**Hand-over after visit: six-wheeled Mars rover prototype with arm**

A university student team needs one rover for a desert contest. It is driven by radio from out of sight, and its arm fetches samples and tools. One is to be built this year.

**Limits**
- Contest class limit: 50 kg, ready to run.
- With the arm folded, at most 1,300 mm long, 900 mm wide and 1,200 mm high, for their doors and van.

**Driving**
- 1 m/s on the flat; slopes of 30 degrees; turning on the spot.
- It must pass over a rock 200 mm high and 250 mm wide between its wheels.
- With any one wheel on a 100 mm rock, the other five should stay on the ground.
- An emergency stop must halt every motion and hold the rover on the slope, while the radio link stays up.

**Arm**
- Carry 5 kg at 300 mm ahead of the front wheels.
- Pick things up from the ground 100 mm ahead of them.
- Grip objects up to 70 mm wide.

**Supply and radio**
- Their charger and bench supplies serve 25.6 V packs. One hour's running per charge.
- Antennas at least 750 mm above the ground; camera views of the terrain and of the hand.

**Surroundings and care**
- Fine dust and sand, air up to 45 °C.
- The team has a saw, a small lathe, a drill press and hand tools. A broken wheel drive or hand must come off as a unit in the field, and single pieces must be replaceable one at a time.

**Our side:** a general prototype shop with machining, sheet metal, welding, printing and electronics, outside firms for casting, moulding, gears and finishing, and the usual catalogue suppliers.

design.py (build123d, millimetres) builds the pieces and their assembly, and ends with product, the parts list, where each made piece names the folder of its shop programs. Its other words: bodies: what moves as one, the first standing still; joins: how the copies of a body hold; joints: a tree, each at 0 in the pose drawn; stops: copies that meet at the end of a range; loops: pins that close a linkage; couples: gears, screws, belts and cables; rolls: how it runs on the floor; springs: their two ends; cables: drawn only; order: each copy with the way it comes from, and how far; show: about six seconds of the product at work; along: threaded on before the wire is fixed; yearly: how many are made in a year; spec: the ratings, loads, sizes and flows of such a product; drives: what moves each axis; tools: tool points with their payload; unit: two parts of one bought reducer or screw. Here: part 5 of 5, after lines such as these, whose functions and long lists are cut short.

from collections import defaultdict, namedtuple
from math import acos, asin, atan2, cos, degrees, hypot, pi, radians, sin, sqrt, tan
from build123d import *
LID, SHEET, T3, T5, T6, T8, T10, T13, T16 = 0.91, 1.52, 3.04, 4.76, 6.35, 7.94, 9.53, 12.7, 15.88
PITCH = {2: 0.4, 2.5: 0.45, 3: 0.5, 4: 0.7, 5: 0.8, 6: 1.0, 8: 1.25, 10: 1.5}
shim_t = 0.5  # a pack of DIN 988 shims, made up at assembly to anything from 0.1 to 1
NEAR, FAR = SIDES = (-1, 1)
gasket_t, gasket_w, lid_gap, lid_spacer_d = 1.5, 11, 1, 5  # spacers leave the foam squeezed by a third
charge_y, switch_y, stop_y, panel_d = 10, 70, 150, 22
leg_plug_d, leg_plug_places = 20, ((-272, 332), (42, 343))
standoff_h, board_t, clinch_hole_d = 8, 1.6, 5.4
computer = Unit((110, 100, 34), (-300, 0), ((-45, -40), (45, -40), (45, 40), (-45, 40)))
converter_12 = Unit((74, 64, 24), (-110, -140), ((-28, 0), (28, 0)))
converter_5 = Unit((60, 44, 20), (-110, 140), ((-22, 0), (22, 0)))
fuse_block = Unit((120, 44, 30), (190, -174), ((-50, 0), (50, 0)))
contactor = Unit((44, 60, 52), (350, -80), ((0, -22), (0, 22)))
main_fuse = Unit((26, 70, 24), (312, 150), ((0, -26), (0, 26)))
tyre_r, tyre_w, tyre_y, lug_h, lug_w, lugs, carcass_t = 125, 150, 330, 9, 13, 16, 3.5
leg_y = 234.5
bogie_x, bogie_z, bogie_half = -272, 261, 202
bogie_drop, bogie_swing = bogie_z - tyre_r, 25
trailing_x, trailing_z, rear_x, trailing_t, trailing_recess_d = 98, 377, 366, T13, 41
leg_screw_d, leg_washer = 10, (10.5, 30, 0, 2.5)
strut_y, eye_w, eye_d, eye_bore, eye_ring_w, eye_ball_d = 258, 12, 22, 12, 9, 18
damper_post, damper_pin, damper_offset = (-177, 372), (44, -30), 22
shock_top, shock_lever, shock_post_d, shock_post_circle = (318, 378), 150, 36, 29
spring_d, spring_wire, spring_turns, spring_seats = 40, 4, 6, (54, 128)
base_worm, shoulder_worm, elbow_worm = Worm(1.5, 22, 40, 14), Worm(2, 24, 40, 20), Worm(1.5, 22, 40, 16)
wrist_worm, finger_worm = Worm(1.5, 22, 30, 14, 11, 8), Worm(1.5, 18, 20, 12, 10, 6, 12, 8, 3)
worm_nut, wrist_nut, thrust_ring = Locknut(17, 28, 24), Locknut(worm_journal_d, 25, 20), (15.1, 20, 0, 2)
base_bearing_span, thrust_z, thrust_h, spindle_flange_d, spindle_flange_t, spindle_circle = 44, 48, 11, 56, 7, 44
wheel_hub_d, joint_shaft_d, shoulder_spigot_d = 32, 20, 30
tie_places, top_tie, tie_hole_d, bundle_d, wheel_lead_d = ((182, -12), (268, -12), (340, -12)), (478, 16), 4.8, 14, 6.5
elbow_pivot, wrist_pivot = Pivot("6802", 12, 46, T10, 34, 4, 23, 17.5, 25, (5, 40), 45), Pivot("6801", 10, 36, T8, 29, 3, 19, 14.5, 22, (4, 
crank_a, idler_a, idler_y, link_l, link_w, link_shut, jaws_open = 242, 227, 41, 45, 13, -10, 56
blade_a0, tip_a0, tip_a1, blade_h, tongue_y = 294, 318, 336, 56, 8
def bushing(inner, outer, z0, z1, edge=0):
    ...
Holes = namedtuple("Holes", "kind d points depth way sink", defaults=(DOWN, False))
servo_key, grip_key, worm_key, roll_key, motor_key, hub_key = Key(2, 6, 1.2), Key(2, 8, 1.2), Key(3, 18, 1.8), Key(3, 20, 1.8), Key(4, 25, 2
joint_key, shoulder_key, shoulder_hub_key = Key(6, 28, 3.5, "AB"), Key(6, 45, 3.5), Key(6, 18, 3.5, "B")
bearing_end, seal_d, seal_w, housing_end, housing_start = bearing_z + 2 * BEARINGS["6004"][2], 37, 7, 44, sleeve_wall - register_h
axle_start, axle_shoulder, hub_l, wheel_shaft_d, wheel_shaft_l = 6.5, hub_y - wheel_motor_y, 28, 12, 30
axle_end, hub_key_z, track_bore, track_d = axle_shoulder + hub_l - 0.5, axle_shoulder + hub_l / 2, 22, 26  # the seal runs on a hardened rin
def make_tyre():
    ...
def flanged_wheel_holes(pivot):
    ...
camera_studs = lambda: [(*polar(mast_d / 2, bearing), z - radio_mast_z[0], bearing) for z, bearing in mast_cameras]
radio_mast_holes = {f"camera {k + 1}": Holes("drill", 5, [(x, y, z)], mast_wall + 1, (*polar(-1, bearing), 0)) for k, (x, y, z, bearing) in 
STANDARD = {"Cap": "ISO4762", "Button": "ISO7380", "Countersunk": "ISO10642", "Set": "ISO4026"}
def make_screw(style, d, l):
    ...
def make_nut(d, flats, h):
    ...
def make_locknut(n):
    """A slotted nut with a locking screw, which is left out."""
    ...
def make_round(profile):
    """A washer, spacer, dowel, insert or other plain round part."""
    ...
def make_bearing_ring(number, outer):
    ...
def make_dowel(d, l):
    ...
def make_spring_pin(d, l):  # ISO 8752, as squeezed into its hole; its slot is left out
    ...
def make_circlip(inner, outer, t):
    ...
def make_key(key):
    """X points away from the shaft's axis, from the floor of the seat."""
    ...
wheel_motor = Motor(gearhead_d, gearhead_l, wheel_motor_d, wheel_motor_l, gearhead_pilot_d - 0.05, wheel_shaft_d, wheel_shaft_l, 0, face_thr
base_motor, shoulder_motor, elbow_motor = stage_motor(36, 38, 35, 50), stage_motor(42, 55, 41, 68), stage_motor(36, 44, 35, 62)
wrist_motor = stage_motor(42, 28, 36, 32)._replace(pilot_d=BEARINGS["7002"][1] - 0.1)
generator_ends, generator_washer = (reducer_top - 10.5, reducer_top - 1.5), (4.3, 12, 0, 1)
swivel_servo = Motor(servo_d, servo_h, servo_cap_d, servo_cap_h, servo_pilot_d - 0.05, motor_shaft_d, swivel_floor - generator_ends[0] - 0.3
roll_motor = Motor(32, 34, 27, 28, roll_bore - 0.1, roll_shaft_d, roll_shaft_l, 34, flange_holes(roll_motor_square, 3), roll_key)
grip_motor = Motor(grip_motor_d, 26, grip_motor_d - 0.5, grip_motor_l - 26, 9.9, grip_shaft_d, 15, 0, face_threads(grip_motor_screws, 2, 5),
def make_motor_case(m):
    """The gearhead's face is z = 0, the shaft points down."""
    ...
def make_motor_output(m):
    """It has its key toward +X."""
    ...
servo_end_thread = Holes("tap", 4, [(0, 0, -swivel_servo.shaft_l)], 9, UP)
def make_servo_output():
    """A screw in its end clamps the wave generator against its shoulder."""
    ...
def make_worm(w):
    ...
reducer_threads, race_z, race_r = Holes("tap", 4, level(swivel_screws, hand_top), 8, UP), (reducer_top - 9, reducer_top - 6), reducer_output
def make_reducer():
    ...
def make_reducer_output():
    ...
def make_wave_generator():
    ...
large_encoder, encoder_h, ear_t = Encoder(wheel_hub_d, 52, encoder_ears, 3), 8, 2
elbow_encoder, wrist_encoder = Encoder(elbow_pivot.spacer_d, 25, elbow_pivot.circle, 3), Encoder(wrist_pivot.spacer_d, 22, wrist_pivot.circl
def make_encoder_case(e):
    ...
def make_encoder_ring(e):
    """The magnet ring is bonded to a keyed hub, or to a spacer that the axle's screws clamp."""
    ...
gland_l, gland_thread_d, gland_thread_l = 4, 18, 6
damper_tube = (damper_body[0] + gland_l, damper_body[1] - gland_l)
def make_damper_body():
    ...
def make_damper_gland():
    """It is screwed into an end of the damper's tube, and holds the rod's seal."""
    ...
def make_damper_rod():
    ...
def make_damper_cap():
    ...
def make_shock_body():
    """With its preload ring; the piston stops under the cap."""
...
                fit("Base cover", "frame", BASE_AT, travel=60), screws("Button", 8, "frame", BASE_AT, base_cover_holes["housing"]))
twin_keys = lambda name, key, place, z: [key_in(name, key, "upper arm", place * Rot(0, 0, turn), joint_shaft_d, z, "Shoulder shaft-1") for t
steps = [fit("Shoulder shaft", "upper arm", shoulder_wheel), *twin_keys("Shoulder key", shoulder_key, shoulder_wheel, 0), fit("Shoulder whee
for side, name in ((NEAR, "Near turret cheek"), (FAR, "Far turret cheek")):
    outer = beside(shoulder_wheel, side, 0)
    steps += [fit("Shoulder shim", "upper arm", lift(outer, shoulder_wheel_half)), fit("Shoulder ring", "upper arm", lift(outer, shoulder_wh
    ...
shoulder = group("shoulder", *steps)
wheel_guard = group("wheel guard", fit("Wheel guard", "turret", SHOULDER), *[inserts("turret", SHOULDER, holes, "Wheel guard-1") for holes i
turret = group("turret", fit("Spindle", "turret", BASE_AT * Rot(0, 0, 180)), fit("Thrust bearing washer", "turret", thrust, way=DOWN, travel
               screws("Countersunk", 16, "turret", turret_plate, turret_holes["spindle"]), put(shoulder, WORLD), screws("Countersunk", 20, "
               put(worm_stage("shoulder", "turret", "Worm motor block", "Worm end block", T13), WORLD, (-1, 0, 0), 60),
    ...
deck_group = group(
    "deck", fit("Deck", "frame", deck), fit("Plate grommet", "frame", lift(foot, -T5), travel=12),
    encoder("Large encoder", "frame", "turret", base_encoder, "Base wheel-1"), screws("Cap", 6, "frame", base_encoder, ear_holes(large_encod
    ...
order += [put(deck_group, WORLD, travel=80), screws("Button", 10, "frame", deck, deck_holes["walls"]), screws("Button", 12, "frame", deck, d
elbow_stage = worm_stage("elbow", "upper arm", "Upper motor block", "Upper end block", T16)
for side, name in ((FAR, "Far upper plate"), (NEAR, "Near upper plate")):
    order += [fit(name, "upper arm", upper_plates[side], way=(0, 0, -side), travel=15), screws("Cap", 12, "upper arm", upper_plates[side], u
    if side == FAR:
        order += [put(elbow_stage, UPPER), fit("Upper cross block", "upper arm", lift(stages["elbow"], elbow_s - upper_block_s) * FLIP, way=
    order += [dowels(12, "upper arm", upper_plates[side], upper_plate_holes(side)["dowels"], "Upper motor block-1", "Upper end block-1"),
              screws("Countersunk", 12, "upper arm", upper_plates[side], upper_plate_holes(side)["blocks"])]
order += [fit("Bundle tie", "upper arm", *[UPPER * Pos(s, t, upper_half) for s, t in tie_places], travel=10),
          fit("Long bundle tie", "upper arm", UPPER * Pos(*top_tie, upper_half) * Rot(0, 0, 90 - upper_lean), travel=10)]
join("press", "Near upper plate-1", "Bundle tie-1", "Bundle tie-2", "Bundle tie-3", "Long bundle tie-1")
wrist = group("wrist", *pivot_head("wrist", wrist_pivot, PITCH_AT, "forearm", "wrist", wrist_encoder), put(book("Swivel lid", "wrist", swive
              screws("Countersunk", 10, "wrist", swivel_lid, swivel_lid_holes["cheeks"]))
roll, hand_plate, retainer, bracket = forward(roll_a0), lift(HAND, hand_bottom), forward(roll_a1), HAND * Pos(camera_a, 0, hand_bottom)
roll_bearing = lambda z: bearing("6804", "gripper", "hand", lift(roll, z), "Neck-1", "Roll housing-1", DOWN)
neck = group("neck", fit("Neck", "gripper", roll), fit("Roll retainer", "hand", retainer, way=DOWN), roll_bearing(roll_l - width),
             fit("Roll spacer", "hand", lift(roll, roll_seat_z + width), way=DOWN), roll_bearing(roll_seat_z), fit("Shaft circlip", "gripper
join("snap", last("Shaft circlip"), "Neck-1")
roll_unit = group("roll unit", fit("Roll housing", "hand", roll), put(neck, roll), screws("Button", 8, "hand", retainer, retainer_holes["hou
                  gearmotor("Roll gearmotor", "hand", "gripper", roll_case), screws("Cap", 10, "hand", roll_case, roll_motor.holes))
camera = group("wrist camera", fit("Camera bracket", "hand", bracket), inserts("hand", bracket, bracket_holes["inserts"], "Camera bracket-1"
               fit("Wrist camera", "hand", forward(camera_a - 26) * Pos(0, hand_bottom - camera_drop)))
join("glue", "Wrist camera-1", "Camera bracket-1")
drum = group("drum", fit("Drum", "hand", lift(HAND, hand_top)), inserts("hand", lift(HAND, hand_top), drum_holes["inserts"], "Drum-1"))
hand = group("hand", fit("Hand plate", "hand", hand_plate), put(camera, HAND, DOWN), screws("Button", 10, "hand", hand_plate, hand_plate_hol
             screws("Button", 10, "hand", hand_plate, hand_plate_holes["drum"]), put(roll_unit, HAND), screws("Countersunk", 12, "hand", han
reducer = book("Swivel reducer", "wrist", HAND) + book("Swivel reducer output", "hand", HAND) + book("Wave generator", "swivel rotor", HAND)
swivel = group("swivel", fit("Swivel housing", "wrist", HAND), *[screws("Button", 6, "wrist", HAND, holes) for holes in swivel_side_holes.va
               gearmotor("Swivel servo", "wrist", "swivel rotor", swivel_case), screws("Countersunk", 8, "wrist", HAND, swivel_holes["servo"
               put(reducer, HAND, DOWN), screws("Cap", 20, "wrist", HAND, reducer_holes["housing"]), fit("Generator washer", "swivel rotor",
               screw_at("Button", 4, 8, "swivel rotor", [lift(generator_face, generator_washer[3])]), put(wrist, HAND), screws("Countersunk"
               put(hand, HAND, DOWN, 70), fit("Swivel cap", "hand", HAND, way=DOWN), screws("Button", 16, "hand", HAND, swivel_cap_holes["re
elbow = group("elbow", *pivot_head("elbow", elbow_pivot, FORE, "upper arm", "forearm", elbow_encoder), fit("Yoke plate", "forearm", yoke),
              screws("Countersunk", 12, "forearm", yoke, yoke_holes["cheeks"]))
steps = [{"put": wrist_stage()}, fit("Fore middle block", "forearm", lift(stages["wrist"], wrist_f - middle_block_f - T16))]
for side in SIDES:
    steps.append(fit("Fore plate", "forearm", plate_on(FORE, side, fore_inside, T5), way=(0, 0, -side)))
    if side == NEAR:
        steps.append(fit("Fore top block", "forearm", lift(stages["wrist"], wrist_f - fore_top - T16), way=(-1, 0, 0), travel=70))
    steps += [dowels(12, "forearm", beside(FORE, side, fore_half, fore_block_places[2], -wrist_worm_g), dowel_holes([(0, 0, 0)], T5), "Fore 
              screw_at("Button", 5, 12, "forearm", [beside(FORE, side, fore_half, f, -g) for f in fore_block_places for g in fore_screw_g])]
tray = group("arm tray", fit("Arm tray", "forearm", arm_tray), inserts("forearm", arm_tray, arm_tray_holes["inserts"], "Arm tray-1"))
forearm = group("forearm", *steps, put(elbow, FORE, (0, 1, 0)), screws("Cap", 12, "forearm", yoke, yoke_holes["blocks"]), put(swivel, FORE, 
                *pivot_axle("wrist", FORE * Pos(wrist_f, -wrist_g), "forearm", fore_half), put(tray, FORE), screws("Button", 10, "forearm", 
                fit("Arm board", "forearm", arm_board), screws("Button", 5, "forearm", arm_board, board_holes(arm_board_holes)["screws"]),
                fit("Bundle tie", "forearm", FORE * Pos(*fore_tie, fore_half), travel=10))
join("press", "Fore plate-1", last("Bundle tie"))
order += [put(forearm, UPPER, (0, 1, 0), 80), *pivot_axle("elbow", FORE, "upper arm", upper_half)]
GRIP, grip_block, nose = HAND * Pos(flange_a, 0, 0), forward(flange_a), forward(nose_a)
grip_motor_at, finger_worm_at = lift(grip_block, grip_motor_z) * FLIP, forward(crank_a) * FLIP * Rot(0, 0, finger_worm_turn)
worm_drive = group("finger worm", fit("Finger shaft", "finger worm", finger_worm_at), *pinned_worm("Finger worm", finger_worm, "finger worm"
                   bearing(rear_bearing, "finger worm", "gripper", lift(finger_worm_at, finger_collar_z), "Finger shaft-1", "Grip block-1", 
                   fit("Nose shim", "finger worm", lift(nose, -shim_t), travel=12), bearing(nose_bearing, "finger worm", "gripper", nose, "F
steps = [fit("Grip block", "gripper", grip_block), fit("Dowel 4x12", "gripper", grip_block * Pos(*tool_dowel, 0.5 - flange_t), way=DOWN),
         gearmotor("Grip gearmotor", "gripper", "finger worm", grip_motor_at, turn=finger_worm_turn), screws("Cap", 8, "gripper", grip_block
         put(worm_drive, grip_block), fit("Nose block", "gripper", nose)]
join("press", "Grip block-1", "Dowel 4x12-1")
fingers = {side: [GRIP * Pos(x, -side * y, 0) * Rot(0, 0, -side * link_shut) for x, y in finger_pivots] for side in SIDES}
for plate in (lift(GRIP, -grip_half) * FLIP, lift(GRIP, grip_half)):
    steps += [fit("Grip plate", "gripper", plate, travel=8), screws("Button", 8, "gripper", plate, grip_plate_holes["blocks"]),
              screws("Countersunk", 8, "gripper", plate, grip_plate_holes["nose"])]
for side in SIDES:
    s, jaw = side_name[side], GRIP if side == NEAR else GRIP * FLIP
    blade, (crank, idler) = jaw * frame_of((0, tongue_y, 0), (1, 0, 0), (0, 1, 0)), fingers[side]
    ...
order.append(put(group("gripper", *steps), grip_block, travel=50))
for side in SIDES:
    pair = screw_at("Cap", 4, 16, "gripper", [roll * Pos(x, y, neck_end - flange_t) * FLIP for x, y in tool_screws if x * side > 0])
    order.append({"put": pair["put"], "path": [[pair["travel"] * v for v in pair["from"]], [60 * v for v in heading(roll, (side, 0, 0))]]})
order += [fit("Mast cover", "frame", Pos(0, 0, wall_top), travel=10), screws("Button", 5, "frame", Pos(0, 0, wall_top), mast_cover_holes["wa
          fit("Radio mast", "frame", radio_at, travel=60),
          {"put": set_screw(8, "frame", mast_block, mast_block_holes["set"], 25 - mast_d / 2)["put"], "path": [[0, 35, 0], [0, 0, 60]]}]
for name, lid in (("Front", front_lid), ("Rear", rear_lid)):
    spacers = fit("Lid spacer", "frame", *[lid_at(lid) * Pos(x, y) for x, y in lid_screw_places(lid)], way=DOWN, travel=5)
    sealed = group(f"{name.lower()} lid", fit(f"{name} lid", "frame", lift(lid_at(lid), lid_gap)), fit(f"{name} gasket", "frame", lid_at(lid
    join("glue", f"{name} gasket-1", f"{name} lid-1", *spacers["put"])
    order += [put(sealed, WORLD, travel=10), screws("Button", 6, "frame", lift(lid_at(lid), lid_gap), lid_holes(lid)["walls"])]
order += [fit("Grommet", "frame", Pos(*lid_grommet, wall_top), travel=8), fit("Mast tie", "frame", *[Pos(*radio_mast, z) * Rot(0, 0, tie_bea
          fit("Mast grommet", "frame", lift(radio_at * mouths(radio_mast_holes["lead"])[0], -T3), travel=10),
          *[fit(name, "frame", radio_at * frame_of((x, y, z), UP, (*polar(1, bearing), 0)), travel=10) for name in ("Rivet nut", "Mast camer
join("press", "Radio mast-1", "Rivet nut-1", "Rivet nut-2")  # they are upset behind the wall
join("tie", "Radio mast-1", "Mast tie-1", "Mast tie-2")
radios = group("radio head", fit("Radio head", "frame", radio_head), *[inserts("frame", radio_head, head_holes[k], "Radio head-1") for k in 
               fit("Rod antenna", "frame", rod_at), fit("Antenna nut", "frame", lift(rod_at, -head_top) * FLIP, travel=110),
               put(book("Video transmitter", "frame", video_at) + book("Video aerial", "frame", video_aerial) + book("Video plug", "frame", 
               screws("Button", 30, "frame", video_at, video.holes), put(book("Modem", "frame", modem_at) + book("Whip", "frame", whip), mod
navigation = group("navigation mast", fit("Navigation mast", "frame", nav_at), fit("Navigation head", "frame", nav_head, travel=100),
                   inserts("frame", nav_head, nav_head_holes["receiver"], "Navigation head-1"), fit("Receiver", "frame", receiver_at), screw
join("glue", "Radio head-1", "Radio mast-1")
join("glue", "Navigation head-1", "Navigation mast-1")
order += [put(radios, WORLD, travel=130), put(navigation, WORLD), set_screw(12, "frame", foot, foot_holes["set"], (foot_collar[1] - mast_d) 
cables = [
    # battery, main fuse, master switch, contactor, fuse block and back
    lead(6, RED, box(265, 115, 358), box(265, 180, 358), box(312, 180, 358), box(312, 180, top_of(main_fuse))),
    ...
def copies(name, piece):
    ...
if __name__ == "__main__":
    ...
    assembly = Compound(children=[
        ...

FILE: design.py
        *copies("Nut M4", make_nut(4, 7, 3.2)),  # Nut M4
        *copies("Clinch nut", make_round([(2, -0.9), (2.7, -0.9), (2.7, 0), (3.95, 0), (3.95, 2), (2, 2)])),  # Clinch nut
        *copies("Lock nut", make_nut(4, 7, 5)),  # Lock nut
        *copies("Standoff", make_round(bushing(3, 4.2, 0, standoff_h))),  # Standoff
        *copies("Computer", make_cased_unit(computer, 9)),  # Computer
        *copies("Converter 12 V", make_cased_unit(converter_12, 7)),  # Converter 12 V
        *copies("Converter 5 V", make_cased_unit(converter_5, 5)),  # Converter 5 V
        *copies("Fuse block", make_cased_unit(fuse_block, 8)),  # Fuse block
        *copies("Contactor", make_cased_unit(contactor, 1)),  # Contactor
        *copies("Main fuse", make_cased_unit(main_fuse, 1)),  # Main fuse
        *copies("Battery", make_battery()),  # Battery
        *copies("Lead tie", make_push_tie(wheel_lead_d + 0.2, 4)),  # Lead tie
        *copies("Cover tie", make_cover_tie()),  # Cover tie
        *copies("Buffer", make_buffer()),  # Buffer
        *copies("Shaft seal", make_round([(track_d / 2, 1), (seal_d / 2 - 1.5, 1), (seal_d / 2 - 1.5, 0), (seal_d / 2, 0), (seal_d / 2, seal_w), (track_d / 2, seal_w)])),  # Shaft seal
        *copies("Seal track", make_round(bushing(track_bore, track_d, 0, axle_shoulder - bearing_end, -0.3))),  # Seal track
        *copies("Bearing 6004 inner ring", make_bearing_ring("6004", False)),  # Bearing 6004 inner ring
        *copies("Bearing 6004 outer ring", make_bearing_ring("6004", True)),  # Bearing 6004 outer ring
        *copies("Bore circlip", make_circlip(37, 44.5, 1.75)),  # Bore circlip
        *copies("Shaft circlip", make_circlip(19, 23, 1.2)),  # Shaft circlip
        *copies("Wheel gearmotor", make_motor_case(wheel_motor)),  # Wheel gearmotor
        *copies("Wheel gearmotor output", make_motor_output(wheel_motor)),  # Wheel gearmotor output
        *copies("Hub key", make_key(hub_key)),  # Hub key
        *copies("Damper", make_damper_body()),  # Damper
        *copies("Damper rod", make_damper_rod()),  # Damper rod
        *copies("Damper cap", make_damper_cap()),  # Damper cap
        *copies("Damper gland", make_damper_gland()),  # Damper gland
        *copies("Damper bush", make_damper_bush()),  # Damper bush
        *copies("Washer M8", make_round(bushing(8.4, 16, 0, 1.6))),  # Washer M8
        *copies("Leg washer", make_round(bushing(*leg_washer))),  # Leg washer
        *copies("Shock", make_shock_body()),  # Shock
        *copies("Shock rod", make_shock_rod()),  # Shock rod
        *copies("Shock spring", make_shock_spring()),  # Shock spring
        *copies("Tyre", make_tyre()),  # Tyre
        *copies("Thrust bearing", make_round(bushing(26, 42, 0, 7.5))),  # Thrust bearing
        *copies("Thrust bearing washer", make_round(bushing(25, 42, 7.5, thrust_h))),  # Thrust bearing washer
        *copies("Bearing 6005 inner ring", make_bearing_ring("6005", False)),  # Bearing 6005 inner ring
        *copies("Bearing 6005 outer ring", make_bearing_ring("6005", True)),  # Bearing 6005 outer ring
        *copies("Shoulder key", make_key(shoulder_key)),  # Shoulder key
        *copies("Shoulder shim", make_round(bushing(joint_shaft_d + 0.1, 28, 0, shim_t))),  # Shoulder shim
        *copies("Bearing 6804 inner ring", make_bearing_ring("6804", False)),  # Bearing 6804 inner ring
        *copies("Bearing 6804 outer ring", make_bearing_ring("6804", True)),  # Bearing 6804 outer ring
        *copies("Shoulder hub key", make_key(shoulder_hub_key)),  # Shoulder hub key
        *copies("Large encoder", make_encoder_case(large_encoder)),  # Large encoder
        *copies("Large encoder ring", make_encoder_ring(large_encoder)),  # Large encoder ring
        *copies("Insert M3", make_round(bushing(3, 4, -4, 0))),  # Insert M3
        *copies("Shoulder worm", make_worm(shoulder_worm)),  # Shoulder worm
        *copies("Spring pin 4x18", make_spring_pin(4, 18)),  # Spring pin 4x18
        *copies("Worm lock nut", make_locknut(worm_nut)),  # Worm lock nut
        *copies("Thrust ring", make_round(bushing(*thrust_ring))),  # Thrust ring
        *copies("Bearing 7201 inner ring", make_bearing_ring("7201", False)),  # Bearing 7201 inner ring
        *copies("Bearing 7201 outer ring", make_bearing_ring("7201", True)),  # Bearing 7201 outer ring
        *copies("Bearing 7002 inner ring", make_bearing_ring("7002", False)),  # Bearing 7002 inner ring
        *copies("Bearing 7002 outer ring", make_bearing_ring("7002", True)),  # Bearing 7002 outer ring
        *copies("Shoulder gearmotor", make_motor_case(shoulder_motor)),  # Shoulder gearmotor
        *copies("Shoulder gearmotor output", make_motor_output(shoulder_motor)),  # Shoulder gearmotor output
        *copies("Plate grommet", make_grommet(T5)),  # Plate grommet
        *copies("Base worm", make_worm(base_worm)),  # Base worm
        *copies("Base gearmotor", make_motor_case(base_motor)),  # Base gearmotor
        *copies("Base gearmotor output", make_motor_output(base_motor)),  # Base gearmotor output
        *copies("Arm plug", make_arm_plug()),  # Arm plug
        *copies("Joint key", make_key(joint_key)),  # Joint key
        *copies("Elbow worm", make_worm(elbow_worm)),  # Elbow worm
        *copies("Elbow gearmotor", make_motor_case(elbow_motor)),  # Elbow gearmotor
        *copies("Elbow gearmotor output", make_motor_output(elbow_motor)),  # Elbow gearmotor output
        *copies("Bundle tie", make_push_tie(bundle_d, 14)),  # Bundle tie
        *copies("Long bundle tie", make_push_tie(bundle_d, 40)),  # Long bundle tie
        *copies("Bearing 6801 inner ring", make_bearing_ring("6801", False)),  # Bearing 6801 inner ring
        *copies("Bearing 6801 outer ring", make_bearing_ring("6801", True)),  # Bearing 6801 outer ring
        *copies("Wrist encoder", make_encoder_case(wrist_encoder)),  # Wrist encoder
        *copies("Wrist encoder ring", make_encoder_ring(wrist_encoder)),  # Wrist encoder ring
        *copies("Roll gearmotor", make_motor_case(roll_motor)),  # Roll gearmotor
        *copies("Roll gearmotor output", make_motor_output(roll_motor)),  # Roll gearmotor output
        *copies("Wrist camera", make_wrist_camera()),  # Wrist camera
        *copies("Swivel servo", make_motor_case(swivel_servo)),  # Swivel servo
        *copies("Swivel servo output", make_servo_output()),  # Swivel servo output
        *copies("Swivel reducer", make_reducer()),  # Swivel reducer
        *copies("Swivel reducer output", make_reducer_output()),  # Swivel reducer output
        *copies("Wave generator", make_wave_generator()),  # Wave generator
        *copies("Generator washer", make_round(bushing(*generator_washer))),  # Generator washer
        *copies("Bearing 6802 inner ring", make_bearing_ring("6802", False)),  # Bearing 6802 inner ring
        *copies("Bearing 6802 outer ring", make_bearing_ring("6802", True)),  # Bearing 6802 outer ring
        *copies("Elbow encoder", make_encoder_case(elbow_encoder)),  # Elbow encoder
        *copies("Elbow encoder ring", make_encoder_ring(elbow_encoder)),  # Elbow encoder ring
        *copies("Wrist worm", make_worm(wrist_worm)),  # Wrist worm
        *copies("Wrist lock nut", make_locknut(wrist_nut)),  # Wrist lock nut
        *copies("Wrist gearmotor", make_motor_case(wrist_motor)),  # Wrist gearmotor
        *copies("Wrist gearmotor output", make_motor_output(wrist_motor)),  # Wrist gearmotor output
        *copies("Grip gearmotor", make_motor_case(grip_motor)),  # Grip gearmotor
        *copies("Grip gearmotor output", make_motor_output(grip_motor)),  # Grip gearmotor output
        *copies("Finger worm", make_worm(finger_worm)),  # Finger worm
        *copies("Bearing 6901 inner ring", make_bearing_ring("6901", False)),  # Bearing 6901 inner ring
        *copies("Bearing 6901 outer ring", make_bearing_ring("6901", True)),  # Bearing 6901 outer ring
        *copies("Bearing 628 inner ring", make_bearing_ring("628", False)),  # Bearing 628 inner ring
        *copies("Bearing 628 outer ring", make_bearing_ring("628", True)),  # Bearing 628 outer ring
        *copies("Nose shim", make_round(bushing(finger_worm.bore + 0.1, finger_worm.hub_d, 0, shim_t))),  # Nose shim
        *copies("Dowel 4x12", make_dowel(4, 12)),  # Dowel 4x12
        *copies("Dowel 4x35", make_dowel(4, 35)),  # Dowel 4x35
        *copies("Dowel 5x10", make_dowel(5, 10)),  # Dowel 5x10
        *copies("Dowel 5x12", make_dowel(5, 12)),  # Dowel 5x12
        *copies("Dowel 5x16", make_dowel(5, 16)),  # Dowel 5x16
        *copies("Dowel 5x40", make_dowel(5, 40)),  # Dowel 5x40
        *copies("Spring pin 3x12", make_spring_pin(3, 12)),  # Spring pin 3x12
        *copies("Spring pin 3x14", make_spring_pin(3, 14)),  # Spring pin 3x14
        *copies("Lid spacer", make_round(bushing(3.2, lid_spacer_d, 0, lid_gap))),  # Lid spacer
        *copies("Grommet", make_grommet(LID)),  # Grommet
        *copies("Mast tie", make_mast_tie()),  # Mast tie
        *copies("Mast grommet", make_grommet(T3)),  # Mast grommet
        *copies("Rivet nut", make_round(bushing(3, 5.04, -8, 0))),  # Rivet nut
        *copies("Mast camera", make_mast_camera()),  # Mast camera
        *copies("Rod antenna", make_rod_antenna()),  # Rod antenna
        *copies("Antenna nut", make_nut(8, 13, 4)),  # Antenna nut
        *copies("Video transmitter", make_video_transmitter()),  # Video transmitter
        *copies("Video aerial", make_video_aerial()),  # Video aerial
        *copies("Video plug", make_video_plug()),  # Video plug
        *copies("Modem", make_radio(modem)),  # Modem
        *copies("Whip", make_whip()),  # Whip
        *copies("Receiver", make_radio(receiver)),  # Receiver
        *copies("Button screw M3x5", make_screw("Button", 3, 5)),  # Button screw M3x5
        *copies("Button screw M3x6", make_screw("Button", 3, 6)),  # Button screw M3x6
        *copies("Button screw M3x8", make_screw("Button", 3, 8)),  # Button screw M3x8
        *copies("Button screw M3x10", make_screw("Button", 3, 10)),  # Button screw M3x10
        *copies("Button screw M3x16", make_screw("Button", 3, 16)),  # Button screw M3x16
        *copies("Button screw M3x20", make_screw("Button", 3, 20)),  # Button screw M3x20
        *copies("Button screw M3x30", make_screw("Button", 3, 30)),  # Button screw M3x30
        *copies("Button screw M4x6", make_screw("Button", 4, 6)),  # Button screw M4x6
        *copies("Button screw M4x8", make_screw("Button", 4, 8)),  # Button screw M4x8
        *copies("Button screw M4x10", make_screw("Button", 4, 10)),  # Button screw M4x10
        *copies("Button screw M4x12", make_screw("Button", 4, 12)),  # Button screw M4x12
        *copies("Button screw M4x16", make_screw("Button", 4, 16)),  # Button screw M4x16
        *copies("Button screw M5x12", make_screw("Button", 5, 12)),  # Button screw M5x12
        *copies("Button screw M5x6", make_screw("Button", 5, 6)),  # Button screw M5x6
        *copies("Button screw M5x16", make_screw("Button", 5, 16)),  # Button screw M5x16
        *copies("Button screw M6x16", make_screw("Button", 6, 16)),  # Button screw M6x16
        *copies("Button screw M6x20", make_screw("Button", 6, 20)),  # Button screw M6x20
        *copies("Button screw M8x25", make_screw("Button", 8, 25)),  # Button screw M8x25
        *copies("Button screw M8x35", make_screw("Button", 8, 35)),  # Button screw M8x35
        *copies("Button screw M8x65", make_screw("Button", 8, 65)),  # Button screw M8x65
        *copies("Button screw M10x20", make_screw("Button", 10, 20)),  # Button screw M10x20
        *copies("Cap screw M2x8", make_screw("Cap", 2, 8)),  # Cap screw M2x8
        *copies("Cap screw M3x6", make_screw("Cap", 3, 6)),  # Cap screw M3x6
        *copies("Cap screw M3x8", make_screw("Cap", 3, 8)),  # Cap screw M3x8
        *copies("Cap screw M3x10", make_screw("Cap", 3, 10)),  # Cap screw M3x10
        *copies("Cap screw M3x16", make_screw("Cap", 3, 16)),  # Cap screw M3x16
        *copies("Cap screw M3x20", make_screw("Cap", 3, 20)),  # Cap screw M3x20
        *copies("Cap screw M4x12", make_screw("Cap", 4, 12)),  # Cap screw M4x12
        *copies("Cap screw M4x16", make_screw("Cap", 4, 16)),  # Cap screw M4x16
        *copies("Cap screw M4x10", make_screw("Cap", 4, 10)),  # Cap screw M4x10
        *copies("Cap screw M4x20", make_screw("Cap", 4, 20)),  # Cap screw M4x20
        *copies("Cap screw M4x40", make_screw("Cap", 4, 40)),  # Cap screw M4x40
        *copies("Cap screw M5x12", make_screw("Cap", 5, 12)),  # Cap screw M5x12
        *copies("Cap screw M5x16", make_screw("Cap", 5, 16)),  # Cap screw M5x16
        *copies("Countersunk screw M3x6", make_screw("Countersunk", 3, 6)),  # Countersunk screw M3x6
        *copies("Countersunk screw M3x8", make_screw("Countersunk", 3, 8)),  # Countersunk screw M3x8
        *copies("Countersunk screw M3x10", make_screw("Countersunk", 3, 10)),  # Countersunk screw M3x10
        *copies("Countersunk screw M3x16", make_screw("Countersunk", 3, 16)),  # Countersunk screw M3x16
        *copies("Countersunk screw M4x10", make_screw("Countersunk", 4, 10)),  # Countersunk screw M4x10
        *copies("Countersunk screw M4x12", make_screw("Countersunk", 4, 12)),  # Countersunk screw M4x12
        *copies("Countersunk screw M4x16", make_screw("Countersunk", 4, 16)),  # Countersunk screw M4x16
        *copies("Countersunk screw M4x40", make_screw("Countersunk", 4, 40)),  # Countersunk screw M4x40
        *copies("Countersunk screw M5x12", make_screw("Countersunk", 5, 12)),  # Countersunk screw M5x12
        *copies("Countersunk screw M5x16", make_screw("Countersunk", 5, 16)),  # Countersunk screw M5x16
        *copies("Countersunk screw M5x20", make_screw("Countersunk", 5, 20)),  # Countersunk screw M5x20
        *copies("Countersunk screw M6x16", make_screw("Countersunk", 6, 16)),  # Countersunk screw M6x16
        *copies("Set screw M6x8", make_screw("Set", 6, 8)),  # Set screw M6x8
        *copies("Set screw M6x12", make_screw("Set", 6, 12)),  # Set screw M6x12
    ])

# ================================================================ product
AL, SOFT_AL, HARD_AL, STEEL = "aluminium 6061-T6", "aluminium 5052-H32", "aluminium 7075-T6", "stainless steel 303"
BRIGHT, GREY, BLACK, STAINLESS = "aluminium", "#5d5952 anodised aluminium", "#1b1b1d anodised aluminium", "stainless steel"
SERVO = "flat brushless servo motor 66 mm with RS-485 driver, multi-turn encoder and pin brake, 24 V 25 W, 0.4 N m"
REDUCER = "strain wave reducer unit size 17 with cross-roller bearing, 100:1, 27 N m, 37 N m peak"
ACROSS = [0, 1, 0]
made = lambda folder, material, finish: {"folder": folder, "material": material, "finish": finish}
bought = lambda name, finish, material, grams, **more: {"bought": name, "finish": finish, "material": material, "grams": grams, **more}
threads = lambda h: [{"male": False, "d": h.d, "pitch": PITCH[h.d], "from": list(p), "to": list(Vector(p) + Vector(h.way) * h.depth)} for p in h.points]
stud = lambda d, pitch, l: [{"male": True, "d": d, "pitch": pitch, "from": [0, 0, 0], "to": [0, 0, -l]}]
locknut = lambda n, grams: bought(f"precision lock nut M{n.d} x {n.pitch} with locking screw", "steel", "steel C45", grams,
                                  threads=[{"male": False, "d": n.d, "pitch": n.pitch, "from": [0, 0, 0], "to": [0, 0, n.h]}])
matched_wheel = lambda w, bore, grams, **more: bought(f"throated worm wheel of aluminium bronze CuAl10Fe5Ni5, matched to its worm, module {w.module}, {w.teeth} teeth, {bore}", "bronze", "bronze", grams, **more)


def hinge(name, on, place, axis, moves=None, **more):
    return {"name": name, "type": "hinge", "on": on, "moves": moves or name, "at": place, "axis": axis, **more}


def slide(name, on, moves, place, **more):
    return {"name": name, "type": "slide", "on": on, "moves": moves, "at": spot(place), "axis": heading(place), **more}


def drive(joint, motor, rated, peak, speed, number=1, **more):
    return {"joint": joint, "by": [f"{motor}-{number}", f"{motor} output-{number}"], "rated": rated, "peak": peak, "speed": speed, **more}


joints, loops, stops, springs = [], [], [], []
for k, side in enumerate(SIDES, 1):
    s, y = side_name[side], side * strut_y
    joints += [hinge(f"{s} bogie", "frame", [bogie_x, side * leg_y, bogie_z], ACROSS, range=[-bogie_swing, bogie_swing], holds_by="load"),
               hinge(f"{s} damper", "frame", [damper_post[0], y, damper_post[1]], ACROSS), slide(f"{s} damper rod", f"{s} damper", f"{s} damper rod", damper_at[side]),
               hinge(f"{s} trailing arm", "frame", [trailing_x, side * leg_y, trailing_z], ACROSS, range=[-11, 4]),
               hinge(f"{s} shock", "frame", [shock_top[0], y, shock_top[1]], ACROSS, f"{s} shock rod"), slide(f"{s} shock stroke", f"{s} shock rod", f"{s} shock", shock_at[side])]
    loops += [{"between": [f"{s} damper rod", f"{s} bogie"], "at": spot(damper_at[side]), "axis": ACROSS},
              {"between": [f"{s} shock", f"{s} trailing arm"], "at": spot(shock_at[side]), "axis": ACROSS}]
    stops += [{"joint": f"{s} bogie", "at": end * bogie_swing, "between": [f"Buffer-{2 * k - (end < 0)}", f"Hanger-{k}"]} for end in (-1, 1)]
    stops += [{"joint": f"{s} trailing arm", "at": end, "between": [f"Shock-{k}", f"Shock rod-{k}"]} for end in (-11, 4)]
    springs.append({"copy": f"Shock spring-{k}", "from": [f"{s} shock", spot(shock_at[side], z=spring_seats[0])], "to": [f"{s} shock rod", spot(shock_at[side], z=spring_seats[1])]})
joints += [hinge(wheel, leg, [x, side * tyre_y, tyre_r], [0, -1, 0]) for wheel, leg, x, side in wheels]
# Each range is the joint's own; the controller narrows them together, to keep the arm off the box, the masts and itself
joints += [hinge("base", "frame", spot(BASE_AT), [0, 0, 1], "turret", range=[-170, 170]),
           hinge("shoulder", "turret", spot(SHOULDER), [0, -1, 0], "upper arm", range=[-51, 79]),
           hinge("elbow", "upper arm", spot(FORE), ACROSS, "forearm", range=[-30, 120]),
           hinge("wrist pitch", "forearm", spot(PITCH_AT), ACROSS, "wrist", range=[-60, 120]),
           hinge("swivel", "wrist", spot(HAND), heading(HAND), "hand", range=[-90, 90]),
           hinge("wrist roll", "hand", spot(roll), heading(roll), "gripper", range=[-180, 180]),
           hinge("swivel rotor", "wrist", spot(HAND), heading(HAND)), hinge("finger worm", "gripper", spot(finger_worm_at), heading(finger_worm_at))]
joints += [hinge(f"{name} worm", on, spot(stages[name]), heading(stages[name])) for name, on in (("base", "frame"), ("shoulder", "turret"), ("elbow", "upper arm"), ("wrist", "forearm"))]
for side in SIDES:
    s, (crank, idler), opens = side_name[side], fingers[side], heading(GRIP, (0, 0, -side))
    joints += [hinge("jaws", "gripper", spot(crank), opens, "near crank", range=[0, jaws_open]) if side == NEAR else hinge("far crank", "gripper", spot(crank), opens),
               hinge(f"{s} idler", "gripper", spot(idler), opens), hinge(f"{s} jaw", f"{s} crank", spot(crank, link_l), opens)]
    loops.append({"between": [f"{s} idler", f"{s} jaw"], "at": spot(idler, link_l), "axis": opens})

crank_links = [next(name for name in bodies[f"{s} crank"] if name.startswith("Finger link")) for s in side_name.values()]
stops.append({"joint": "jaws", "at": jaws_open, "between": crank_links})

product = {
    "name": "Six-wheeled Mars rover prototype with arm",
    "yearly": 1,
    "pieces": {
        "Front wall": made("front_wall", AL, BRIGHT),
        "Fan guard": made("fan_guard", SOFT_AL, BLACK),
        "Rear wall": made("rear_wall", AL, BRIGHT),
        "Air filter": made("air_filter", "foam", "black foam"),
        "Near wall": made("near_wall", AL, BRIGHT),
        "Damper post": made("damper_post", AL, BLACK),
        "Mast block": made("mast_block", AL, BRIGHT),
        "Mast plate": made("mast_plate", AL, BRIGHT),
        "Port cover": made("port_cover", SOFT_AL, GREY),
        "Beam shoe": made("beam_shoe", "stainless steel 304", STAINLESS),
        "Far wall": made("far_wall", AL, BRIGHT),
        "Floor": made("floor", SOFT_AL, BRIGHT),
        "Drive board": made("drive_board", "FR4", "green plastic"),
        "Battery tray": made("battery_tray", SOFT_AL, BRIGHT),
        "Battery pad": made("battery_pad", "foam", "black foam"),
        "Battery strap": made("battery_strap", SOFT_AL, BRIGHT),
        "Bogie boss": made("bogie_boss", AL, GREY),
        "Pivot bush": made("pivot_bush", "PA6", "white plastic"),
        "Pivot axle": made("pivot_axle", HARD_AL, BRIGHT),
        "End washer": made("end_washer", HARD_AL, BRIGHT),
        "Trailing boss": made("trailing_boss", AL, BRIGHT),
        "Cross tube": made("cross_tube", AL, GREY),
        "Tie bar": made("tie_bar", AL, BRIGHT),
        "Hanger": made("hanger", AL, GREY),
        "Nut plate": made("nut_plate", AL, BRIGHT),
        "Bogie": made("bogie", HARD_AL, GREY),
        "Wheel axle": made("wheel_axle", HARD_AL, BRIGHT),
        "Bearing housing": made("bearing_housing", AL, BRIGHT),
        "Motor sleeve": made("motor_sleeve", AL, BRIGHT),
        "Wheel hub": made("wheel_hub", HARD_AL, GREY),
        "Motor cover": made("motor_cover", "PA12", "white plastic"),
        "Trailing arm": made("trailing_arm", HARD_AL, GREY),
        "Damper clamp": made("damper_clamp", AL, BLACK),
        "Eye sleeve": made("eye_sleeve", STEEL, STAINLESS),
        "Shock post": made("shock_post", HARD_AL, BLACK),
        "Inner rim": made("inner_rim", AL, BRIGHT),
        "Foam ring": made("foam_ring", "foam", "black foam"),
        "Outer rim": made("outer_rim", AL, BRIGHT),
        "Base housing": made("base_housing", AL, BRIGHT),
        "Base spacer": made("base_spacer", AL, BRIGHT),
        "Spindle sleeve": made("spindle_sleeve", AL, BRIGHT),
        "Base cover": made("base_cover", "PA12", "white plastic"),
        "Shoulder shaft": made("shoulder_shaft", STEEL, STAINLESS),
        "Shoulder ring": made("shoulder_ring", STEEL, STAINLESS),
        "Near turret cheek": made("near_turret_cheek", AL, BLACK),
        "Shoulder hub": made("shoulder_hub", HARD_AL, BRIGHT),
        "Far turret cheek": made("far_turret_cheek", AL, BLACK),
        "Wheel guard": made("wheel_guard", "PA12", "black plastic"),
        "Spindle": made("spindle", STEEL, STAINLESS),
        "Turret plate": made("turret_plate", AL, BRIGHT),
        "Worm shaft": made("worm_shaft", STEEL, STAINLESS),
        "Worm end block": made("worm_end_block", AL, BRIGHT),
        "Worm motor block": made("worm_motor_block", AL, BRIGHT),
        "Worm guard": made("worm_guard", SOFT_AL, BLACK),
        "Block tie plate": made("block_tie_plate", AL, BRIGHT),
        "Deck": made("deck", AL, BRIGHT),
        "Mast foot": made("mast_foot", AL, BRIGHT),
        "Deck beam": made("deck_beam", AL, BRIGHT),
        "Upper end block": made("upper_end_block", AL, BRIGHT),
        "Upper motor block": made("upper_motor_block", AL, BRIGHT),
        "Far upper plate": made("far_upper_plate", AL, BRIGHT),
        "Upper cross block": made("upper_cross_block", AL, BRIGHT),
        "Near upper plate": made("near_upper_plate", AL, BRIGHT),
        "Wrist cheek": made("wrist_cheek", AL, BLACK),
        "Wrist spacer": made("wrist_spacer", AL, BRIGHT),
        "Wrist sleeve": made("wrist_sleeve", AL, BRIGHT),
        "Wrist hub": made("wrist_hub", AL, BRIGHT),
        "Swivel lid": made("swivel_lid", AL, BLACK),
        "Neck": made("neck", AL, GREY),
        "Roll retainer": made("roll_retainer", AL, BRIGHT),
        "Roll spacer": made("roll_spacer", AL, BRIGHT),
        "Roll housing": made("roll_housing", AL, BRIGHT),
        "Camera bracket": made("camera_bracket", "PA12", "white plastic"),
        "Drum": made("drum", "PA12", "grey plastic"),
        "Hand plate": made("hand_plate", AL, BRIGHT),
        "Swivel housing": made("swivel_housing", AL, BLACK),
        "Swivel cap": made("swivel_cap", HARD_AL, BLACK),
        "Elbow cheek": made("elbow_cheek", AL, GREY),
        "Elbow spacer": made("elbow_spacer", AL, BRIGHT),
        "Elbow sleeve": made("elbow_sleeve", AL, BRIGHT),
        "Elbow hub": made("elbow_hub", AL, BRIGHT),
        "Yoke plate": made("yoke_plate", AL, BRIGHT),
        "Wrist worm shaft": made("wrist_worm_shaft", STEEL, STAINLESS),
        "Fore end block": made("fore_end_block", AL, BRIGHT),
        "Wrist motor mount": made("wrist_motor_mount", AL, BRIGHT),
        "Fore middle block": made("fore_middle_block", AL, BRIGHT),
        "Fore plate": made("fore_plate", AL, BRIGHT),
        "Fore top block": made("fore_top_block", AL, BRIGHT),
        "Arm tray": made("arm_tray", "PA12", "white plastic"),
        "Wrist axle": made("wrist_axle", STEEL, STAINLESS),
        "Arm board": made("arm_board", "FR4", "green plastic"),
        "Elbow axle": made("elbow_axle", STEEL, STAINLESS),
        "Grip block": made("grip_block", AL, BRIGHT),
        "Nose block": made("nose_block", AL, BRIGHT),
        "Finger shaft": made("finger_shaft", STEEL, STAINLESS),
        "Grip plate": made("grip_plate", AL, BRIGHT),
        "Jaw": made("jaw", AL, BRIGHT),
        "Blade": made("blade", AL, BLACK),
        "Jaw tip": made("jaw_tip", "PA12", "#4f8fc0 plastic"),
        "Jaw pad": made("jaw_pad", "rubber NR", "black rubber"),
        "Crank pin": made("crank_pin", STEEL, STAINLESS),
        "Finger pin": made("finger_pin", STEEL, STAINLESS),
        "Finger link": made("finger_link", HARD_AL, BRIGHT),
        "Idler link": made("idler_link", HARD_AL, BRIGHT),
        "Mast cover": made("mast_cover", SOFT_AL, BRIGHT),
        "Radio mast": made("radio_mast", AL, "white paint"),
        "Front gasket": made("front_gasket", "foam", "black foam"),
        "Front lid": made("front_lid", SOFT_AL, BRIGHT),
        "Rear gasket": made("rear_gasket", "foam", "black foam"),
        "Rear lid": made("rear_lid", SOFT_AL, BRIGHT),
        "Radio head": made("radio_head", "PA12", "grey plastic"),
        "Navigation mast": made("navigation_mast", AL, "white paint"),
        "Navigation head": made("navigation_head", "PA12", "white plastic"),
        "Fan": bought("fan 80 x 80 x 25, 12 V 2 W", "black plastic", "PBT-GF30", 75),
        "Master switch": bought("battery master switch 32 V 100 A", "red plastic", "PA6-GF30", 70, threads=stud(panel_d, 1.5, panel_thread_l)),
        "Stop button": bought("latching emergency stop button 22 mm, 24 V 6 A", "red plastic", "PA6-GF30", 45, threads=stud(panel_d, 1.5, panel_thread_l)),
        "Panel nut": bought("lock nut M22 x 1.5", "black plastic", "PA6-GF30", 3, threads=[{"male": False, "d": panel_d, "pitch": 1.5, "from": [0, 0, 0], "to": [0, 0, 5]}]),
        "Charge socket": bought("keyed charge socket 22 mm with cap and 15 A fuse, 2 poles, 32 V", "black plastic", "PA6-GF30", 25, threads=stud(panel_d, 1.5, panel_thread_l)),
        "Leg plug": bought("keyed bulkhead connector M20 with plug, 8 poles, 32 V 15 A, two-hole seal 2 x 6.5", "nickel", "brass C360", 40, threads=stud(leg_plug_d, 1.5, leg_plug_thread_l)),
        "Leg plug nut": bought("lock nut M20 x 1.5", "nickel", "brass C360", 6, threads=[{"male": False, "d": leg_plug_d, "pitch": 1.5, "from": [0, 0, 0], "to": [0, 0, 4]}]),
        "Nut M4": {"bought": "ISO4032 M4"},
        "Clinch nut": {"bought": "CLINCH M4"},
        "Lock nut": {"bought": "ISO10511 M4"},
        "Standoff": {"bought": "STANDOFF M3x8"},
        "Computer": bought("fanless computer with RS-485, serial ports, 2.4 GHz radio and inertial sensor, 5 V 15 W", "#3a3c40 paint", "aluminium 6063-T6", 380, threads=threads(unit_threads(computer))),
        "Converter 12 V": bought("DC-DC converter 24 V to 12 V 10 A", "aluminium", "aluminium 6063-T6", 200, threads=threads(unit_threads(converter_12))),
        "Converter 5 V": bought("DC-DC converter 24 V to 5 V 5 A", "aluminium", "aluminium 6063-T6", 90, threads=threads(unit_threads(converter_5))),
        "Fuse block": bought("eight-way blade fuse block with two feeds and negative bus, 32 V 100 A", "black plastic", "PA6-GF30", 150, threads=threads(unit_threads(fuse_block))),
        "Contactor": bought("contactor 24 V 100 A, coil 24 V 3 W", "black plastic", "PA6-GF30", 200, threads=threads(unit_threads(contactor))),
        "Main fuse": bought("MIDI fuse 32 V 60 A in its holder", "black plastic", "PA6-GF30", 45, threads=threads(unit_threads(main_fuse))),
        "Battery": bought("LiFePO4 battery 25.6 V 12 Ah 60 A with protection board and thermistor", "#2b4f8f plastic", "PC-ABS", 2700),
        "Lead tie": bought("fir-tree mount cable tie 4.8 x 40", "black plastic", "PA6", 0.5, flexible=True),
        "Cover tie": bought("cable tie 4.8 x 200", "black plastic", "PA6", 1.2, flexible=True),
        "Buffer": bought("polyurethane buffer bush with steel sleeve 8.2 x 16 x 17", "black plastic", "TPU", 6),
        "Shaft seal": bought("radial shaft seal DIN 3760 26 x 37 x 7", "black rubber", "rubber NBR", 8),
        "Seal track": bought("hardened inner ring IR 22 x 26 x 13", "steel", "bearing steel 100Cr6", 15),
        "Bore circlip": bought("circlip DIN 472 42 x 1.75", "blackened steel", "spring steel", 6, flexible=True),
        "Shaft circlip": bought("circlip DIN 471 20 x 1.2", "blackened steel", "spring steel", 1.3, flexible=True),
        "Wheel gearmotor": bought("planetary gear motor 52 mm with spring-applied brake 0.4 N m, 24 V 150 W, 81:1", "steel", "steel", 950, threads=threads(wheel_motor.holes)),
        "Wheel gearmotor output": bought("planetary gear motor 52 mm with spring-applied brake 0.4 N m, 24 V 150 W, 81:1", "steel", "steel", 40),
        "Hub key": bought("parallel key DIN 6885 A 5 x 5 x 22", "steel", "steel C45", 4),
        "Damper": bought("through-rod hydraulic damper 22 mm with ball-joint eye", "aluminium", "aluminium 6061-T6", 118,
                         threads=[{"male": False, "d": gland_thread_d, "pitch": 1, "from": [0, 0, z], "to": [0, 0, z + way * (gland_thread_l + 2)]} for z, way in zip(damper_tube, (1, -1))]),
        "Damper rod": bought("through-rod hydraulic damper 22 mm with ball-joint eye", "chrome", "steel C45", 150),
        "Damper cap": bought("through-rod hydraulic damper 22 mm with ball-joint eye", "black plastic", "PA6", 3),
        "Damper gland": bought("through-rod hydraulic damper 22 mm with ball-joint eye", BLACK, "aluminium 6061-T6", 6, threads=stud(gland_thread_d, 1, gland_thread_l)),
        "Damper bush": bought("PTFE-lined wrapped bush 12 x 14 x 30", "steel", "bronze", 9),
        "Washer M8": {"bought": "ISO7089 M8"},
        "Leg washer": bought("large washer ISO 7093 M10, 300 HV", STAINLESS, "stainless steel 304", 12),
        "Shock": bought("coil-over shock absorber 152 mm with ball-joint eyes and spring 11 N/mm, free length 85", "chrome", "aluminium 6061-T6", 95),
        "Shock rod": bought("coil-over shock absorber 152 mm with ball-joint eyes and spring 11 N/mm, free length 85", "blackened steel", "steel C45", 75),
        "Shock spring": bought("coil-over shock absorber 152 mm with ball-joint eyes and spring 11 N/mm, free length 85", "#2a2a2c paint", "spring steel", 67),
        "Tyre": bought("chevron tyre 250 x 150", "#1e1f20 rubber", "rubber NR", 700),
        "Thrust bearing": bought("thrust ball bearing 51105, 25 x 42 x 11", "steel", "bearing steel 100Cr6", 36),
        "Thrust bearing washer": bought("thrust ball bearing 51105, 25 x 42 x 11", "steel", "bearing steel 100Cr6", 20),
        "Shoulder key": bought("parallel key DIN 6885 A 6 x 6 x 45", "steel", "steel C45", 12),
        "Shoulder hub key": bought("parallel key DIN 6885 B 6 x 6 x 18", "steel", "steel C45", 5),
        "Large encoder": bought("hollow-shaft absolute encoder, bore 32, 5 V 20 mA", "black plastic", "PBT-GF30", 25),
        "Large encoder ring": bought("hollow-shaft absolute encoder, bore 32, 5 V 20 mA", "steel", "steel", 3),
        "Insert M3": {"bought": "INSERT M3x4"},
        "Shoulder worm": bought("hardened worm, module 2, one start, bore 12", "steel", "case-hardening steel 16MnCr5", 88),
        "Spring pin 4x18": bought("spring pin ISO 8752 4 x 18", "blackened steel", "spring steel", 1.2),
        "Base wheel": matched_wheel(base_worm, "bore 20 with keyway", 367),
        "Shoulder wheel": matched_wheel(shoulder_worm, "bore 20 with two keyways", 656),
        "Elbow wheel": matched_wheel(elbow_worm, "flange hub, bore 25", 353, threads=threads(flanged_wheel_holes(elbow_pivot)["cheeks"])),
        "Wrist wheel": matched_wheel(wrist_worm, "flange hub, bore 22", 156, threads=threads(flanged_wheel_holes(wrist_pivot)["cheeks"])),
        "Finger wheel": matched_wheel(finger_worm, "bore 8 with pin hole", 69),
        "Worm lock nut": locknut(worm_nut, 24),
        "Wrist lock nut": locknut(wrist_nut, 19),
        "Thrust ring": bought("ground spacer ring 15 x 20 x 2", "steel", "steel C45", 2),
        "Shoulder shim": bought("shims DIN 988 20 x 28", "steel", "steel DC01", 1.2),
        "Nose shim": bought("shims 8 x 12", "steel", "steel DC01", 0.3),
        "Generator washer": bought("large washer ISO 7093 M4", STAINLESS, "stainless steel 304", 0.8),
        "Shoulder gearmotor": bought("planetary gear motor 42 mm, 24 V 60 W, 75:1", "#3a3c40 paint", "steel", 580),
        "Shoulder gearmotor output": bought("planetary gear motor 42 mm, 24 V 60 W, 75:1", "steel", "steel", 15),
        "Plate grommet": bought("rubber grommet, 6 mm bore for a 9 mm hole in 5 mm", "black rubber", "rubber EPDM", 0.7),
        "Base worm": bought("hardened worm, module 1.5, one start, bore 12", "steel", "case-hardening steel 16MnCr5", 72),
        "Base gearmotor": bought("planetary gear motor 36 mm, 24 V 25 W, 36:1", "steel", "steel", 320),
        "Base gearmotor output": bought("planetary gear motor 36 mm, 24 V 25 W, 36:1", "steel", "steel", 15),
        "Arm plug": bought("keyed bulkhead connector with elbow plug, 12 poles, 32 V 20 A", "yellow plastic", "PA6-GF30", 40, threads=stud(panel_d, 1.5, panel_thread_l)),
        "Joint key": bought("parallel key DIN 6885 AB 6 x 6 x 28", "steel", "steel C45", 8),
        "Elbow worm": bought("hardened worm, module 1.5, one start, bore 12", "steel", "case-hardening steel 16MnCr5", 72),
        "Elbow gearmotor": bought("planetary gear motor 36 mm, 24 V 40 W, 50:1", "steel", "steel", 380),
        "Elbow gearmotor output": bought("planetary gear motor 36 mm, 24 V 40 W, 50:1", "steel", "steel", 15),
        "Bundle tie": bought("fir-tree mount cable tie 4.8 x 80", "black plastic", "PA6", 1, flexible=True),
        "Long bundle tie": bought("fir-tree mount cable tie 4.8 x 110", "black plastic", "PA6", 1.5, flexible=True),
        "Wrist encoder": bought("hollow-shaft absolute encoder, bore 14.5, 5 V 20 mA", "black plastic", "PBT-GF30", 6),
        "Wrist encoder ring": bought("hollow-shaft absolute encoder, bore 14.5, 5 V 20 mA", "steel", "steel", 3),
        "Roll gearmotor": bought("planetary gear motor 32 mm with magnetic absolute encoder, 24 V 10 W, 660:1", "#3a3c40 paint", "steel", 185),
        "Roll gearmotor output": bought("planetary gear motor 32 mm with magnetic absolute encoder, 24 V 10 W, 660:1", "steel", "steel", 12),
        "Wrist camera": bought("bullet camera 30 mm, 12 V 1.5 W", "black plastic", "aluminium 6061-T6", 50),
        "Swivel servo": bought(SERVO, "black paint", "steel", 215, threads=threads(swivel_servo.holes)),
        "Swivel servo output": bought(SERVO, "steel", "steel", 10, threads=threads(servo_end_thread)),
        "Swivel reducer": bought(REDUCER, "steel", "steel", 210),
        "Swivel reducer output": bought(REDUCER, "steel", "steel", 160, threads=threads(reducer_threads)),
        "Wave generator": bought(REDUCER, "steel", "steel", 50),
        "Elbow encoder": bought("hollow-shaft absolute encoder, bore 17.5, 5 V 20 mA", "black plastic", "PBT-GF30", 8),
        "Elbow encoder ring": bought("hollow-shaft absolute encoder, bore 17.5, 5 V 20 mA", "steel", "steel", 3),
        "Wrist worm": bought("short hardened worm, module 1.5, one start, bore 12", "steel", "case-hardening steel 16MnCr5", 53),
        "Wrist gearmotor": bought("short planetary gear motor 42 mm, 24 V 25 W, 40:1", "steel", "steel", 300),
        "Wrist gearmotor output": bought("short planetary gear motor 42 mm, 24 V 25 W, 40:1", "steel", "steel", 15),
        "Grip gearmotor": bought("planetary gear motor 22 mm with Hall encoder, 24 V 10 W, 84:1", "steel", "steel", 95, threads=threads(grip_motor.holes)),
        "Grip gearmotor output": bought("planetary gear motor 22 mm with Hall encoder, 24 V 10 W, 84:1", "steel", "steel", 5),
        "Finger worm": bought("hardened worm, module 1.5, one start, bore 8", "steel", "case-hardening steel 16MnCr5", 33),
        "Spring pin 3x12": bought("spring pin ISO 8752 3 x 12", "blackened steel", "spring steel", 0.5),
        "Spring pin 3x14": bought("spring pin ISO 8752 3 x 14", "blackened steel", "spring steel", 0.6),
        "Lid spacer": bought("spacer washer 3.2 x 5 x 1", "steel", "stainless steel 304", 0.1),
        "Grommet": bought("rubber grommet, 6 mm bore for a 9 mm hole", "black rubber", "rubber EPDM", 0.5),
        "Mast tie": bought("cable tie 4.8 mm", "black plastic", "PA6", 1, flexible=True),
        "Mast grommet": bought("rubber grommet, 6 mm bore for a 9 mm hole in 3 mm", "black rubber", "rubber EPDM", 0.6),
        "Rivet nut": bought("blind rivet nut M3, small head, knurled", "steel", "stainless steel 304", 0.8, threads=threads(Holes("tap", 3, [(0, 0, 0)], 8))),
        "Mast camera": bought("miniature camera with M3 stud, 12 V 1 W", "black plastic", "ABS", 25, threads=stud(3, 0.5, 5)),
        "Rod antenna": bought("rod antenna 2.4 GHz with M8 bulkhead foot", "black plastic", "ABS", 55, threads=stud(8, 1.25, 12)),
        "Antenna nut": {"bought": "ISO4035 M8"},
        "Video transmitter": bought("video transmitter with three camera inputs and aerial, 12 V 6 W", "black paint", "aluminium 6063-T6", 150),
        "Video aerial": bought("video transmitter with three camera inputs and aerial, 12 V 6 W", "black plastic", "TPU", 20),
        "Video plug": bought("video transmitter with three camera inputs and aerial, 12 V 6 W", "yellow plastic", "PVC", 2),
        "Modem": bought("radio modem with whip, 12 V 5 W", "#55585c paint", "aluminium 6063-T6", 110),
        "Whip": bought("radio modem with whip, 12 V 5 W", "blackened steel", "stainless spring steel 301", 6),
        "Receiver": bought("satellite receiver with compass, 5 V 0.5 W", "dark grey plastic", "ASA", 40),
        **{f"Bearing {number} {part} ring": {"bought": f"BEARING {number}"} for number in ("6004", "6005") for part in ("inner", "outer")},  # greased, inside their housings
        **{f"Bearing {number} {part} ring": bought(f"sealed ball bearing {number}-2RS", "steel", "bearing steel 100Cr6", grams)
           for number, rings in (("628", (5, 12)), ("6801", (2, 4)), ("6802", (2.5, 5)), ("6804", (6, 12)), ("6901", (3.5, 7.5))) for part, grams in zip(("inner", "outer"), rings)},
        **{f"Bearing {number} {part} ring": bought(f"sealed angular contact ball bearing {number} B", "steel", "bearing steel 100Cr6", grams)
           for number, rings in (("7002", (10, 21)), ("7201", (11, 26))) for part, grams in zip(("inner", "outer"), rings)},
        **{name: {"bought": f"ISO2338 {name.split()[1]}"} for name in at if name.startswith("Dowel")},
        **{name: {"bought": f"{STANDARD[style]} M{d}x{l}", "finish": "blackened steel" if d == leg_screw_d else STAINLESS} for name, (style, d, l) in screws_used.items()}},
    "bodies": dict(bodies),
    "joins": joins,
    "joints": joints,
    "loops": loops,
    "stops": stops,
    "springs": springs,
    "couples": [
        {"follows": "base worm", "drive": "base", "ratio": base_worm.teeth, "between": ["Base worm-1", "Base wheel-1"]},
        {"follows": "shoulder worm", "drive": "shoulder", "ratio": shoulder_worm.teeth, "between": ["Shoulder worm-1", "Shoulder wheel-1"]},
        {"follows": "elbow worm", "drive": "elbow", "ratio": -elbow_worm.teeth, "between": ["Elbow worm-1", "Elbow wheel-1"]},
        {"follows": "wrist worm", "drive": "wrist pitch", "ratio": -wrist_worm.teeth, "between": ["Wrist worm-1", "Wrist wheel-1"]},
        {"follows": "swivel rotor", "drive": "swivel", "ratio": 101, "between": ["Wave generator-1", "Swivel reducer output-1"], "unit": True},
        {"follows": "finger worm", "drive": "jaws", "ratio": finger_worm.teeth, "between": ["Finger worm-1", "Finger wheel-1"]},
        {"follows": "far crank", "drive": "finger worm", "ratio": 1 / finger_worm.teeth, "between": ["Finger wheel-2", "Finger worm-1"]}],
    "drives": [  # motors of 5,000 rpm, wheels 7,000, servo 300; gearheads pass 50 to 80 %, the reducer 65 %, worms 41 to 46 %; the peaks are the drivers' current limits
        *[drive(wheel[0], "Wheel gearmotor", 12, 20, 516, k, brake=True) for k, wheel in enumerate(wheels, 1)],
        drive("base", "Base gearmotor", 20, 40, 20), drive("shoulder", "Shoulder gearmotor", 85, 130, 10), drive("elbow", "Elbow gearmotor", 42, 65, 15),
        drive("wrist pitch", "Wrist gearmotor", 18, 28, 25), drive("swivel", "Swivel servo", 24, 30, 18, brake=True), drive("wrist roll", "Roll gearmotor", 5, 8, 45),
        drive("jaws", "Grip gearmotor", 9, 11, 18)],
    "tools": [{"on": "Grip block-1", "at": spot(HAND, (tip_a0 + tip_a1) / 2), "payload_kg": 5}],
    "rolls": {"along": [-1, 0, 0], "wheels": [[wheel[0], f"Tyre-{k}"] for k, wheel in enumerate(wheels, 1)]},
    "cables": cables,
    "order": order,
    "show": [
        {"move": {"roll": 400}, "seconds": 1.2},
        {"move": {"base": 12, "shoulder": 62, "elbow": 52, "wrist pitch": -38, "jaws": jaws_open}, "seconds": 1.5},
        {"move": {"swivel": -15, "wrist roll": 90, "shoulder": 70}, "seconds": 0.7},
        {"move": {"jaws": 18}, "seconds": 0.5},
        {"move": {"base": -35, "shoulder": 20, "elbow": 60, "wrist pitch": -35, "swivel": 30, "wrist roll": 0}, "seconds": 1.3},
        {"move": {"base": 0, "shoulder": 0, "elbow": 0, "wrist pitch": 0, "swivel": 0, "jaws": 0, "roll": 0}, "seconds": 1.3}],
    "spec": {"grams": 49500, "volts": 25.6, "run_hours": 1},  # the mass is an estimate, under the class limit of 50 kg
}
